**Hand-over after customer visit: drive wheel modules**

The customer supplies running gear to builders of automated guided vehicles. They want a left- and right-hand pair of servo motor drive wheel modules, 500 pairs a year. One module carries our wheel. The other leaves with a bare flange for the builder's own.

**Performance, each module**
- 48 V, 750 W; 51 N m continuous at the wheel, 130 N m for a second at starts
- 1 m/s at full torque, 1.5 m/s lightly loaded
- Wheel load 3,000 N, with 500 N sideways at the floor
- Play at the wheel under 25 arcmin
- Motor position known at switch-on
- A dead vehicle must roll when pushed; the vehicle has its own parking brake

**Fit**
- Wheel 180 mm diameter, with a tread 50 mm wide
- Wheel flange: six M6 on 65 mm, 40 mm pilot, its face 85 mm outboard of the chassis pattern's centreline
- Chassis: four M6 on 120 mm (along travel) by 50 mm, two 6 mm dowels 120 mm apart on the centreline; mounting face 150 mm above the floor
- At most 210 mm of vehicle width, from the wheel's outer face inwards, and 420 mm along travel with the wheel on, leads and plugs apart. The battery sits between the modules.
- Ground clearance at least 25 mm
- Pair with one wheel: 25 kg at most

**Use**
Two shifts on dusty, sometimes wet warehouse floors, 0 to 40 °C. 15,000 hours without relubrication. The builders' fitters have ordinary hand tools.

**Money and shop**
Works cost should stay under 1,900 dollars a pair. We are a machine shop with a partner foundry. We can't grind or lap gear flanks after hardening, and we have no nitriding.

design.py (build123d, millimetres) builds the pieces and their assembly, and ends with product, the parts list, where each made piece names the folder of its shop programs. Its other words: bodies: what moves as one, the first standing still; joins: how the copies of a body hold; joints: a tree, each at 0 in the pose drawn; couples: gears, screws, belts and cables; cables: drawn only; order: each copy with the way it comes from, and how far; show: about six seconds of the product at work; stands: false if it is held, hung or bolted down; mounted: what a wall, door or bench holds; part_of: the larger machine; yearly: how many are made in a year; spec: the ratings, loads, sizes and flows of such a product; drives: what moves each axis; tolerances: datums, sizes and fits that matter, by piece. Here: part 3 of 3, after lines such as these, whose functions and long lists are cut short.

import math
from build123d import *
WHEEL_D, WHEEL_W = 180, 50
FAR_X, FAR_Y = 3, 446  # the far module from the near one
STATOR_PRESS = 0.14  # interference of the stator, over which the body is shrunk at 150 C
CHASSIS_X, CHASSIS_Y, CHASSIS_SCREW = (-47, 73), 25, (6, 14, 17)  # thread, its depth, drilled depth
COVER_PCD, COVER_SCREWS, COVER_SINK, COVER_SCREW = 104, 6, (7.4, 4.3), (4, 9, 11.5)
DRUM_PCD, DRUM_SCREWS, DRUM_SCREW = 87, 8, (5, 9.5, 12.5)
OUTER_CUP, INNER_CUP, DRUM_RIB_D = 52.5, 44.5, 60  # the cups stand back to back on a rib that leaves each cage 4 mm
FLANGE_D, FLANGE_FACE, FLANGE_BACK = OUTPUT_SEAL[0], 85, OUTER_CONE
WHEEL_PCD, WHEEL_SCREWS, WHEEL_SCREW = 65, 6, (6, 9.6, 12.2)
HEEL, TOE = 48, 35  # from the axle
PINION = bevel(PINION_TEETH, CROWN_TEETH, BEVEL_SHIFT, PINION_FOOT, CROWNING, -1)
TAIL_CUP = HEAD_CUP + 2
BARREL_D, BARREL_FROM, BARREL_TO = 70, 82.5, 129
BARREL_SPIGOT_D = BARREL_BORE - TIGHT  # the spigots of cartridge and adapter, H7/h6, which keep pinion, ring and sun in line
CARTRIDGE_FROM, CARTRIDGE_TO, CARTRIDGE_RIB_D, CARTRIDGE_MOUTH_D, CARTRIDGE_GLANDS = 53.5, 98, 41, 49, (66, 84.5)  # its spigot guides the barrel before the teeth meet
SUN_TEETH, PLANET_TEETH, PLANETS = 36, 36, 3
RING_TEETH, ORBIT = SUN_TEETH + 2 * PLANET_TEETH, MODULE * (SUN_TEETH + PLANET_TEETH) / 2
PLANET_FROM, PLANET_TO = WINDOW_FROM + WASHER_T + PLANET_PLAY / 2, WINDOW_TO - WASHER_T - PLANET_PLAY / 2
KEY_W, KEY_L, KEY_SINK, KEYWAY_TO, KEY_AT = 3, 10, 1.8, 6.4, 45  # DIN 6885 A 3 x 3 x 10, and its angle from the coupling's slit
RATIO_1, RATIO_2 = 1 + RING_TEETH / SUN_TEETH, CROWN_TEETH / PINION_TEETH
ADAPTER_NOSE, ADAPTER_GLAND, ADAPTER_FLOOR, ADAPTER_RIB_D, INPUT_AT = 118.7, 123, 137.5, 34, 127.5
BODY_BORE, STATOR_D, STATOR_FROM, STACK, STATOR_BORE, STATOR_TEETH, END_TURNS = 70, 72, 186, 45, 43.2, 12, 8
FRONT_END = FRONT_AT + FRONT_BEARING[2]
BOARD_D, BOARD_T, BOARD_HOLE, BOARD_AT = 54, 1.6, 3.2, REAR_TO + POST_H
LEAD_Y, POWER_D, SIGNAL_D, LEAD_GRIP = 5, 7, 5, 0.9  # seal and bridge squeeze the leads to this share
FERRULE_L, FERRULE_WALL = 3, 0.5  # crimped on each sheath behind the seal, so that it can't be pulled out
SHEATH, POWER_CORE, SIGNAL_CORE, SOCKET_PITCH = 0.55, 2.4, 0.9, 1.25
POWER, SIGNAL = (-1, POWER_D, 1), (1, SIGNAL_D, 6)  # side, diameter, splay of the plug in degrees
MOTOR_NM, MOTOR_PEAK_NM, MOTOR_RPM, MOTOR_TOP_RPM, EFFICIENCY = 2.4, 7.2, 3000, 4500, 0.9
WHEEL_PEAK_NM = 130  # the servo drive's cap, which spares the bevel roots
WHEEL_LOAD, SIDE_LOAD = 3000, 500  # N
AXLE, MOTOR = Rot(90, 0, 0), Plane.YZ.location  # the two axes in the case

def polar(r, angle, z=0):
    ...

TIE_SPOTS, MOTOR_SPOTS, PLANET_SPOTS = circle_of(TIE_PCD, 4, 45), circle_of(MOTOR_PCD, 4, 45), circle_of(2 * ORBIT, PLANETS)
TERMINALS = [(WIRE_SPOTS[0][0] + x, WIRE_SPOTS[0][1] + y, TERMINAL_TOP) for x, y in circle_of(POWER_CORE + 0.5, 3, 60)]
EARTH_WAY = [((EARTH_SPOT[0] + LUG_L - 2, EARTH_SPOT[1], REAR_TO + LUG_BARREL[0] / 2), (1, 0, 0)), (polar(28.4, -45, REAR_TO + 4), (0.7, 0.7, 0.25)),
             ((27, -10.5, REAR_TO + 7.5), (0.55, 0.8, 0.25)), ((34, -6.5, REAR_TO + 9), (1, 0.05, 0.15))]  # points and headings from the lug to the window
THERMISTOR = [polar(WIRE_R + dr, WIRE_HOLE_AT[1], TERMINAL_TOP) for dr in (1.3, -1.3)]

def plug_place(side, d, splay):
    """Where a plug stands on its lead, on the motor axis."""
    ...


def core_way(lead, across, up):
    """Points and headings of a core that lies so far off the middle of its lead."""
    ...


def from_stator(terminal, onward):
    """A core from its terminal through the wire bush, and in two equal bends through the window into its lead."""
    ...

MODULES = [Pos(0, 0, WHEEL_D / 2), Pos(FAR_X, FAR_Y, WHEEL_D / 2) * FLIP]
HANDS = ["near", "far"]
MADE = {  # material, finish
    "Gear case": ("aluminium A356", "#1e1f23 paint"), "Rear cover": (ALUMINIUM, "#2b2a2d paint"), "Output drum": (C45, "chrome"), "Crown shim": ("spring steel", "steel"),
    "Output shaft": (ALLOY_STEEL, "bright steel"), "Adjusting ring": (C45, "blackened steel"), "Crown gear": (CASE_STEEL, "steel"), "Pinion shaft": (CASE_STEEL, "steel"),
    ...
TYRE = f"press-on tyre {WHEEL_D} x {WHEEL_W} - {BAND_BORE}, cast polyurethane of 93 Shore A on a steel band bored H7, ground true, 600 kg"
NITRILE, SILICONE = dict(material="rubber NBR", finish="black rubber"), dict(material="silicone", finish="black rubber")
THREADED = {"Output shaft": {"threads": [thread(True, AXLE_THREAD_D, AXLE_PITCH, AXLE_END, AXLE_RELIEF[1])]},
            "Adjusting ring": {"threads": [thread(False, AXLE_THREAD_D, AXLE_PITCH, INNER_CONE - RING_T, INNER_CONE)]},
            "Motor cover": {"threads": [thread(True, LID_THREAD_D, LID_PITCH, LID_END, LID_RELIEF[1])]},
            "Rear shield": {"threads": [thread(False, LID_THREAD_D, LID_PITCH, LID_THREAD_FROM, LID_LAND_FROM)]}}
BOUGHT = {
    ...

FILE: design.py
    "Encoder magnet": dict(bought="diametrically magnetised disc magnet 6 x 3, N35SH, 150 C", grams=0.6, material="sintered neodymium, nickel plated", finish="nickel"),
    "Wheel tread": dict(bought=TYRE, grams=660, material="cast polyurethane, 93 Shore A", finish="#ff7410 plastic"),
    "Tread band": dict(bought=TYRE, grams=490, material="mild steel S235", finish="#1e1f23 paint"),
    "Power ferrule": dict(bought=f"crimp ferrule for a {POWER_D} mm cable, {FERRULE_L} long, brass", grams=0.3, material="brass", finish="brass"),
    "Signal ferrule": dict(bought=f"crimp ferrule for a {SIGNAL_D} mm cable, {FERRULE_L} long, brass", grams=0.2, material="brass", finish="brass"),
    "Power lead": dict(bought="motor cable 4 x 2.5 mm2, FEP cores in a silicone sheath, 180 C, 7 mm", grams=6, **SILICONE),
    "Signal lead": dict(bought="shielded encoder cable 4 x 2 x 0.14 mm2, rubber sheath, 5 mm", grams=3, **NITRILE),
    "Power plug": dict(bought="sealed circular cable plug, 4 contacts of 3.5 mm, 60 V 60 A, keyed", grams=42, material="PA6-GF30", finish="#1b1c20 plastic"),
    "Signal plug": dict(bought="sealed circular cable plug, 9 contacts, 30 V 2 A, keyed", grams=30, material="PA6-GF30", finish="#1b1c20 plastic"),
}
EACH = {"Chassis dowel": 2, "Cover screw": COVER_SCREWS, "Drum screw": DRUM_SCREWS, "Output bearing cup": 2, "Output bearing cone": 2, "Crown dowel": 2, "Crown screw": 4,
        "Pinion bearing cup": 2, "Pinion bearing cone": 2, "Barrel O-ring": 2, "Cartridge screw": 2, "Clocking dowel": 3, "Planet gear": PLANETS, "Needle cup": PLANETS, "Needle cage": PLANETS, "Planet pin": PLANETS,
        "Thrust washer": 2 * PLANETS, "Tie screw": 4, "Access plug": 2, "Motor screw": 4, "Shield screw": 4, "Keeper screw": 3, "Standoff": 3, "Board screw": 3,
        "Rear shield screw": 4, "Hood screw": 4, "Wire bush": 2}  # in one module, where there is more than one
TYRE_PARTS, WHEEL_BOLTS = ["Tread band-1", "Wheel tread-1"], [f"Wheel screw-{n + 1}" for n in range(WHEEL_SCREWS)]


def module_plan(k):
    """The bodies, joins, joints, couples, leads and order of assembly of one module."""
    hand, module = HANDS[k], MODULES[k]
    every = lambda *pieces: [f"{p}-{k * EACH.get(p, 1) + n + 1}" for p in pieces for n in range(EACH.get(p, 1))]
    one = lambda piece, n=0: every(piece)[n]
    spot = lambda axis, p: [round(v, 3) + 0.0 for v in (module * axis * Pos(*p)).position]
    way = lambda axis, p: [round(v, 4) + 0.0 for v in (module * axis * Pos(*p)).position - (module * axis).position]
    out, inward, aft, fore = way(AXLE, (0, 0, 1)), way(AXLE, (0, 0, -1)), [1, 0, 0], [-1, 0, 0]
    side, sun_side, floor = way(MOTOR, (1, 0, 0)), way(MOTOR, polar(1, KEY_AT)), [0, 0, -1]
    put = lambda copies, source, travel, **more: {"put": copies, "from": source, "travel": travel, **more}
    group = lambda name, first, *steps: {"group": f"{hand} {name}", "steps": [{"put": first}, *steps]}
    built = lambda name: [f"@{hand} {name}"]
    pair = lambda name, n: [one(f"{name} bearing cup", n), one(f"{name} bearing cone", n)]
    rings = lambda name: every(f"{name} bearing outer", f"{name} bearing inner")
    wheel, carrier, rotor, planets = f"{hand} wheel", f"{hand} carrier", f"{hand} rotor", [f"{hand} planet {n + 1}" for n in range(PLANETS)]

    bodies = {  # the cages of the roller and needle bearings turn at their own speed, and go with their inner races here
        wheel: every("Output shaft", "Output bearing cone", "Adjusting ring", "Ring set screw", "Crown gear", "Crown shim", "Crown dowel", "Crown screw") + ["Wheel core-1", *TYRE_PARTS, *WHEEL_BOLTS] * k,
        carrier: every("Pinion shaft", "Pinion bearing cone", "Pinion locknut", "Planet carrier", "Carrier pin", "Planet pin", "Thrust washer", "Needle cage"),
        **{name: [one("Planet gear", n), one("Needle cup", n)] for n, name in enumerate(planets)},
        rotor: every("Motor shaft", "Magnet rotor", "Front bearing inner", "Rear bearing inner", "Encoder hub", "Hub set screw", "Encoder magnet", "Coupling", "Sun gear", "Sun key",
                     "Input bearing inner", "Shaft snap ring", "Clamp ring", "Clamp screw", "Clamp pin"),
    }
    seated = [("Chassis dowel", "Gear case", "press"), ("Sealing cap", "Rear cover", "press"), ("Output seal", "Output drum", "press"), ("Output bearing cup", "Output drum", "press"),
              ("Crown dowel", "Output shaft", "press"), ("Pinion bearing cup", "Pinion cartridge", "press"), ("Planet pin", "Planet carrier", "press"), ("Sun gear", "Coupling", "press"),
              ("Input seal", "Motor adapter", "press"), ("Input bearing inner", "Coupling", "press"), ("Access plug", "Motor adapter", "press"), ("Front bearing inner", "Motor shaft", "press"),
              ("Rear bearing inner", "Motor shaft", "press"), ("Wire bush", "Rear shield", "press"), ("Magnet rotor", "Motor shaft", "glue"), ("Stator stack", "Motor body", "press"), ("Encoder magnet", "Encoder hub", "glue"),
              ("Output bearing cone", "Output shaft", "press"), ("Pinion bearing cone", "Pinion shaft", "press"), ("Clamp ring", "Coupling", "clamp"), ("Coupling", "Motor shaft", "clamp"),
              ("Carrier pin", "Planet carrier", "press"), ("Clamp pin", "Clamp ring", "press"), ("Power lead", "Lead seal", "press"), ("Signal lead", "Lead seal", "press"),
              ("Power ferrule", "Power lead", "crimp"), ("Signal ferrule", "Signal lead", "crimp"),
              ("Power plug", "Power lead", "crimp"), ("Signal plug", "Signal lead", "crimp")]  # the contacts are crimped on the cores, and a gland nut grips the sheath
    joins = [[copy, one(seat), how] for piece, seat, how in seated for copy in every(piece)] + [[cup, gear, "press"] for cup, gear in zip(every("Needle cup"), every("Planet gear"))]
    joins += [[dowel, seat, "press"] for dowel, seat in zip(every("Clocking dowel"), every("Gear case", "Ring barrel", "Motor body"))]

    hinge = lambda name, on, axis, p: {"name": name, "type": "hinge", "on": on, "moves": name, "at": spot(axis, p), "axis": way(axis, (0, 0, 1))}
    joints = [hinge(wheel, "frame", AXLE, (0, 0, OUTER_CUP)), hinge(carrier, "frame", MOTOR, (0, 0, TAIL_CUP)), hinge(rotor, "frame", MOTOR, (0, 0, FRONT_END)),
              *[hinge(name, carrier, MOTOR, (x, y, (PLANET_FROM + PLANET_TO) / 2)) for name, (x, y) in zip(planets, PLANET_SPOTS)]]
    couples = [{"follows": carrier, "drive": wheel, "ratio": -RATIO_2, "between": every("Pinion shaft", "Crown gear")},
               *[{"follows": name, "drive": carrier, "ratio": -RING_TEETH / PLANET_TEETH, "between": [gear, one("Ring barrel")], "planet": True} for name, gear in zip(planets, every("Planet gear"))],
               {"follows": rotor, "drive": carrier, "ratio": RATIO_1, "between": [one("Sun gear"), one("Planet gear")], "planet": True}]
    gain = RATIO_1 * RATIO_2 * EFFICIENCY
    drive = {"joint": wheel, "by": every("Stator stack", "Magnet rotor"), "rated": int(MOTOR_NM * gain), "peak": min(WHEEL_PEAK_NM, int(MOTOR_PEAK_NM * gain)), "speed": 6 * MOTOR_TOP_RPM / RATIO_1 / RATIO_2, "brake": False}

    cable = lambda d, finish, *points: {"d": d, "finish": finish, "through": [["frame", spot(MOTOR, p), way(MOTOR, heading)] for p, heading in points]}
    signal_way = lambda n: core_way(SIGNAL, *polar(SIGNAL_D / 2 - SHEATH - SIGNAL_CORE / 2 - 0.1, 45 * n)[:2])
    power_way = lambda i, j: core_way(POWER, i * POWER_CORE / 2, j * POWER_CORE / 2)
    cables = [cable(POWER_CORE, f"{colour} plastic", *from_stator(terminal, power_way(*slot))) for terminal, colour, slot in zip(TERMINALS, ("red", "blue", "black"), ((1, 1), (-1, 1), (1, -1)))]
    cables += [cable(POWER_CORE, "green plastic", *EARTH_WAY, *power_way(-1, -1))]
    cables += [cable(SIGNAL_CORE, "white plastic", *from_stator(terminal, signal_way(n))) for n, terminal in enumerate(THERMISTOR)]
    cables += [cable(SIGNAL_CORE, f"{colour} plastic", ((BOARD_D / 2 - 3, (2.5 - n) * SOCKET_PITCH, BOARD_AT - 2), (1, 0, 0)), *signal_way(n + 2))
               for n, colour in enumerate(("black", "yellow", "green", "grey", "blue", "red"))]

    order = [
        group("output", every("Output drum"), put(pair("Output", 0), out, 40), put(every("Output seal"), out, 15), put(every("Output shaft"), out, 80), put(pair("Output", 1), inward, 40),
              put(every("Adjusting ring"), inward, 20), put(every("Ring set screw"), way(AXLE, (1, 0, 0)), 12), put(every("Crown dowel"), inward, 20), put(every("Drum O-ring"), inward, 50)),
        put(built("output"), out, 55), put(every("Drum screw"), inward, 105),
        put(every("Crown shim"), inward, 65), put(every("Crown gear"), inward, 65), put(every("Crown screw"), inward, 70),
        group("pinion", every("Pinion cartridge"), put(pair("Pinion", 0), fore, 16), put(every("Pinion shaft"), fore, 55), put(pair("Pinion", 1), aft, 40), put(every("Pinion locknut"), aft, 25),
              put(every("Pinion shim"), fore, 45), put(every("Cartridge O-ring"), fore, 40), put([one("Barrel O-ring")], aft, 20)),
        put(built("pinion"), aft, 55, lead=round(2 * math.pi * (TOE + HEEL) / 2 / PINION["twist"], 1), at=spot(MOTOR, (0, 0, 0))),  # the pinion winds into mesh
        put([one("Clocking dowel")], aft, 35), put(every("Cartridge screw"), aft, 35),  # backlash and contact are checked now, and the two shims picked
        *[group(f"planet {n + 1}", [one("Planet gear", n)], put([one("Needle cup", n), one("Needle cage", n)], aft, 12)) for n in range(PLANETS)],
        group("planet set", every("Planet carrier"), *[put(copies, way(MOTOR, polar(1, 360 * n / PLANETS)), 20) for n in range(PLANETS)
                                                       for copies in (built(f"planet {n + 1}"), every("Thrust washer")[2 * n:2 * n + 2])], put(every("Planet pin"), aft, 25)),
        group("barrel", every("Ring barrel"), put([one("Clocking dowel", 1)], aft, 15)),
        put(built("planet set"), aft, 20), put(every("Carrier pin"), way(MOTOR, (0, 1, 0)), 40), put(built("barrel"), aft, 40),
        group("coupling", every("Coupling"), put(every("Sun key"), sun_side, 8), put(every("Sun gear"), fore, 15), put(rings("Input"), aft, 30), put(every("Shaft snap ring"), aft, 25)),
        group("clamp", every("Clamp ring"), put(every("Clamp pin"), way(MOTOR, (-1, 0, 0)), 20), put(every("Clamp screw"), floor, 35)),
        group("adapter", every("Motor adapter"), put(built("coupling"), aft, 55), put(every("Bore snap ring"), aft, 25), put(every("Input seal"), fore, 25),
              put(built("clamp"), aft, 20), put([one("Barrel O-ring", 1)], fore, 25)),
        put(built("adapter"), aft, 35), put(every("Tie screw"), aft, 95),
        group("cover", every("Rear cover"), put(every("Sealing cap"), inward, 50), put(every("Cover O-ring"), out, 45)),
        put(built("cover"), inward, 50), put(every("Cover screw"), inward, 20),
        group("stator", every("Motor body"), put(every("Stator stack", "Stator windings"), aft, 80), put([one("Clocking dowel", 2)], aft, 15)),
        group("hub", every("Encoder hub"), put(every("Encoder magnet"), aft, 5)),
        group("shaft", every("Motor shaft"), put(every("Magnet rotor"), aft, 80), put(rings("Rear"), aft, 30), put(rings("Front"), fore, 55),
              put(built("hub"), aft, 12), put(every("Hub set screw"), side, 20)),
        group("shield", every("Rear shield"), put(every("Wire bush"), fore, 20), put(every("Shield O-ring"), fore, 15)),
        group("motor cover", every("Motor cover"), put(every("Motor cover O-ring"), fore, 12)),
        group("leads", every("Lead seal"), put(every("Power lead", "Signal lead"), aft, 12), put(every("Power ferrule", "Signal ferrule"), fore, 5)),
        group("motor", every("Front shield"), put(every("Motor O-ring"), aft, 10), put(built("shaft"), aft, 60), put(every("Keeper plate"), aft, 100), put(every("Keeper screw"), aft, 105),
              put(built("stator"), aft, 105), put(every("Shield screw"), fore, 20), put(every("Wave washer"), aft, 20), put(built("shield"), aft, 30), put(every("Rear shield screw"), aft, 45),
              put(built("leads"), side, 10), put(every("Cable hood"), side, 12), put(every("Hood screw"), side, 15),
              put(every("Earth lug"), aft, 35), put(every("Earth screw"), aft, 40), put(every("Standoff"), aft, 40), put(every("Encoder board"), aft, 22), put(every("Board screw"), aft, 25),
              put(built("motor cover"), aft, 15)),
        put(built("motor"), aft, 40), put(every("Motor screw"), aft, 130),  # the clamp screw is tightened now, through the lower access hole
        put([one("Access plug")], way(MOTOR, (0, 1, 0)), 8), put([one("Access plug", 1)], way(MOTOR, (0, -1, 0)), 8), put(every("Chassis dowel"), [0, 0, 1], 15),
        put(every("Power plug"), way(MOTOR, plug_place(*POWER).z_dir), 25), put(every("Signal plug"), way(MOTOR, plug_place(*SIGNAL).z_dir), 25),
    ]
    return dict(bodies=bodies, joins=joins, joints=joints, couples=couples, drives=[drive], cables=cables, order=order)


NEAR, FAR = module_plan(0), module_plan(1)
TREAD_MIDDLE = FLANGE_FACE + WHEEL_W / 2
product = {
    "name": "Right-angle servo drive wheel modules, left and right hand",
    "yearly": 500,  # pairs
    "pieces": {**{name: {"folder": name.lower().replace(" ", "_"), "material": material, "finish": finish, **THREADED.get(name, {})} for name, (material, finish) in MADE.items()}, **BOUGHT},
    "bodies": {"frame": ["Gear case-1", "Gear case-2"], **NEAR["bodies"], **FAR["bodies"]},
    "joins": NEAR["joins"] + FAR["joins"] + [["Tread band-1", "Wheel core-1", "press"]],
    "joints": NEAR["joints"] + FAR["joints"],
    "couples": NEAR["couples"] + FAR["couples"],
    "drives": NEAR["drives"] + FAR["drives"],
    # Each module, from the vehicle's servo drive, which has the fuse, the torque cap and the two-channel stop input; the cables are the cores of the two leads:
    #   48 V bus, three phases of 20 A (capped at 50 A for a second): power plug (60 A), power lead (4 x 2.5 mm2 FEP), the stator's three terminals
    #   earth: power plug, the lead's green core, the lug on the rear shield
    #   5 V, 0.15 A, its return, clock and data pairs (RS-422): signal plug, signal lead, six cores to J1 of the encoder board, which makes its own 3.3 V
    #   winding thermistor: signal plug, signal lead, white pair. There is no brake and no fan
    # The keyed housing in J1, and the signal lead's screen, which ends on the plug's ninth contact, aren't drawn
    "cables": NEAR["cables"] + FAR["cables"],

    "order": [{"put": ["Gear case-1", "Gear case-2"]}, *NEAR["order"], *FAR["order"],
              {"group": "wheel", "steps": [{"put": ["Wheel core-1"]}, {"put": TYRE_PARTS, "from": [0, -1, 0], "travel": WHEEL_W + 5}]},
              {"put": ["@wheel"], "from": [0, 1, 0], "travel": 20}, {"put": WHEEL_BOLTS, "from": [0, 1, 0], "travel": 65}],
    "show": [{"move": {"near wheel": 360, "far wheel": -360}, "seconds": 2.5}, {"move": {"near wheel": 540, "far wheel": -180}, "seconds": 1.5},
             {"move": {"near wheel": 0, "far wheel": 0}, "seconds": 2.5}],
    "tolerances": {name: {"features": [{"at": [0, d / 2, z], "size": band} for z in lands]} for name, d, lands, band in (
        ("Pinion cartridge", BARREL_SPIGOT_D, (BARREL_FROM + 1, CARTRIDGE_TO - 2), "js6"), ("Motor adapter", BARREL_SPIGOT_D, (ADAPTER_NOSE + 2, BARREL_TO - 1), "js6"),
        ("Motor body", STATOR_D - STATOR_PRESS, (STATOR_FROM + STACK / 2,), "H7"))},
    "stands": False, "mounted": ["Gear case-1", "Gear case-2"], "part_of": "automated guided vehicle",
    "spec": {"grams": 20000,
             "volts": 48, "watts": 1500, "mates": [["Output shaft-1", f"PCD {WHEEL_PCD}"], ["Gear case-1", f"M{CHASSIS_SCREW[0]}"]],
             "loads": [{"on": "Wheel tread-1", "newtons": WHEEL_LOAD, "way": [0, 0, 1], "at": [FAR_X, FAR_Y + TREAD_MIDDLE, 0]},
                       {"on": "Wheel tread-1", "newtons": SIDE_LOAD, "way": [0, -1, 0], "at": [FAR_X, FAR_Y + TREAD_MIDDLE, 0]},
                       *[{"joint": d["joint"], "newton_metres": d["rated"]} for d in NEAR["drives"] + FAR["drives"]]]},
}
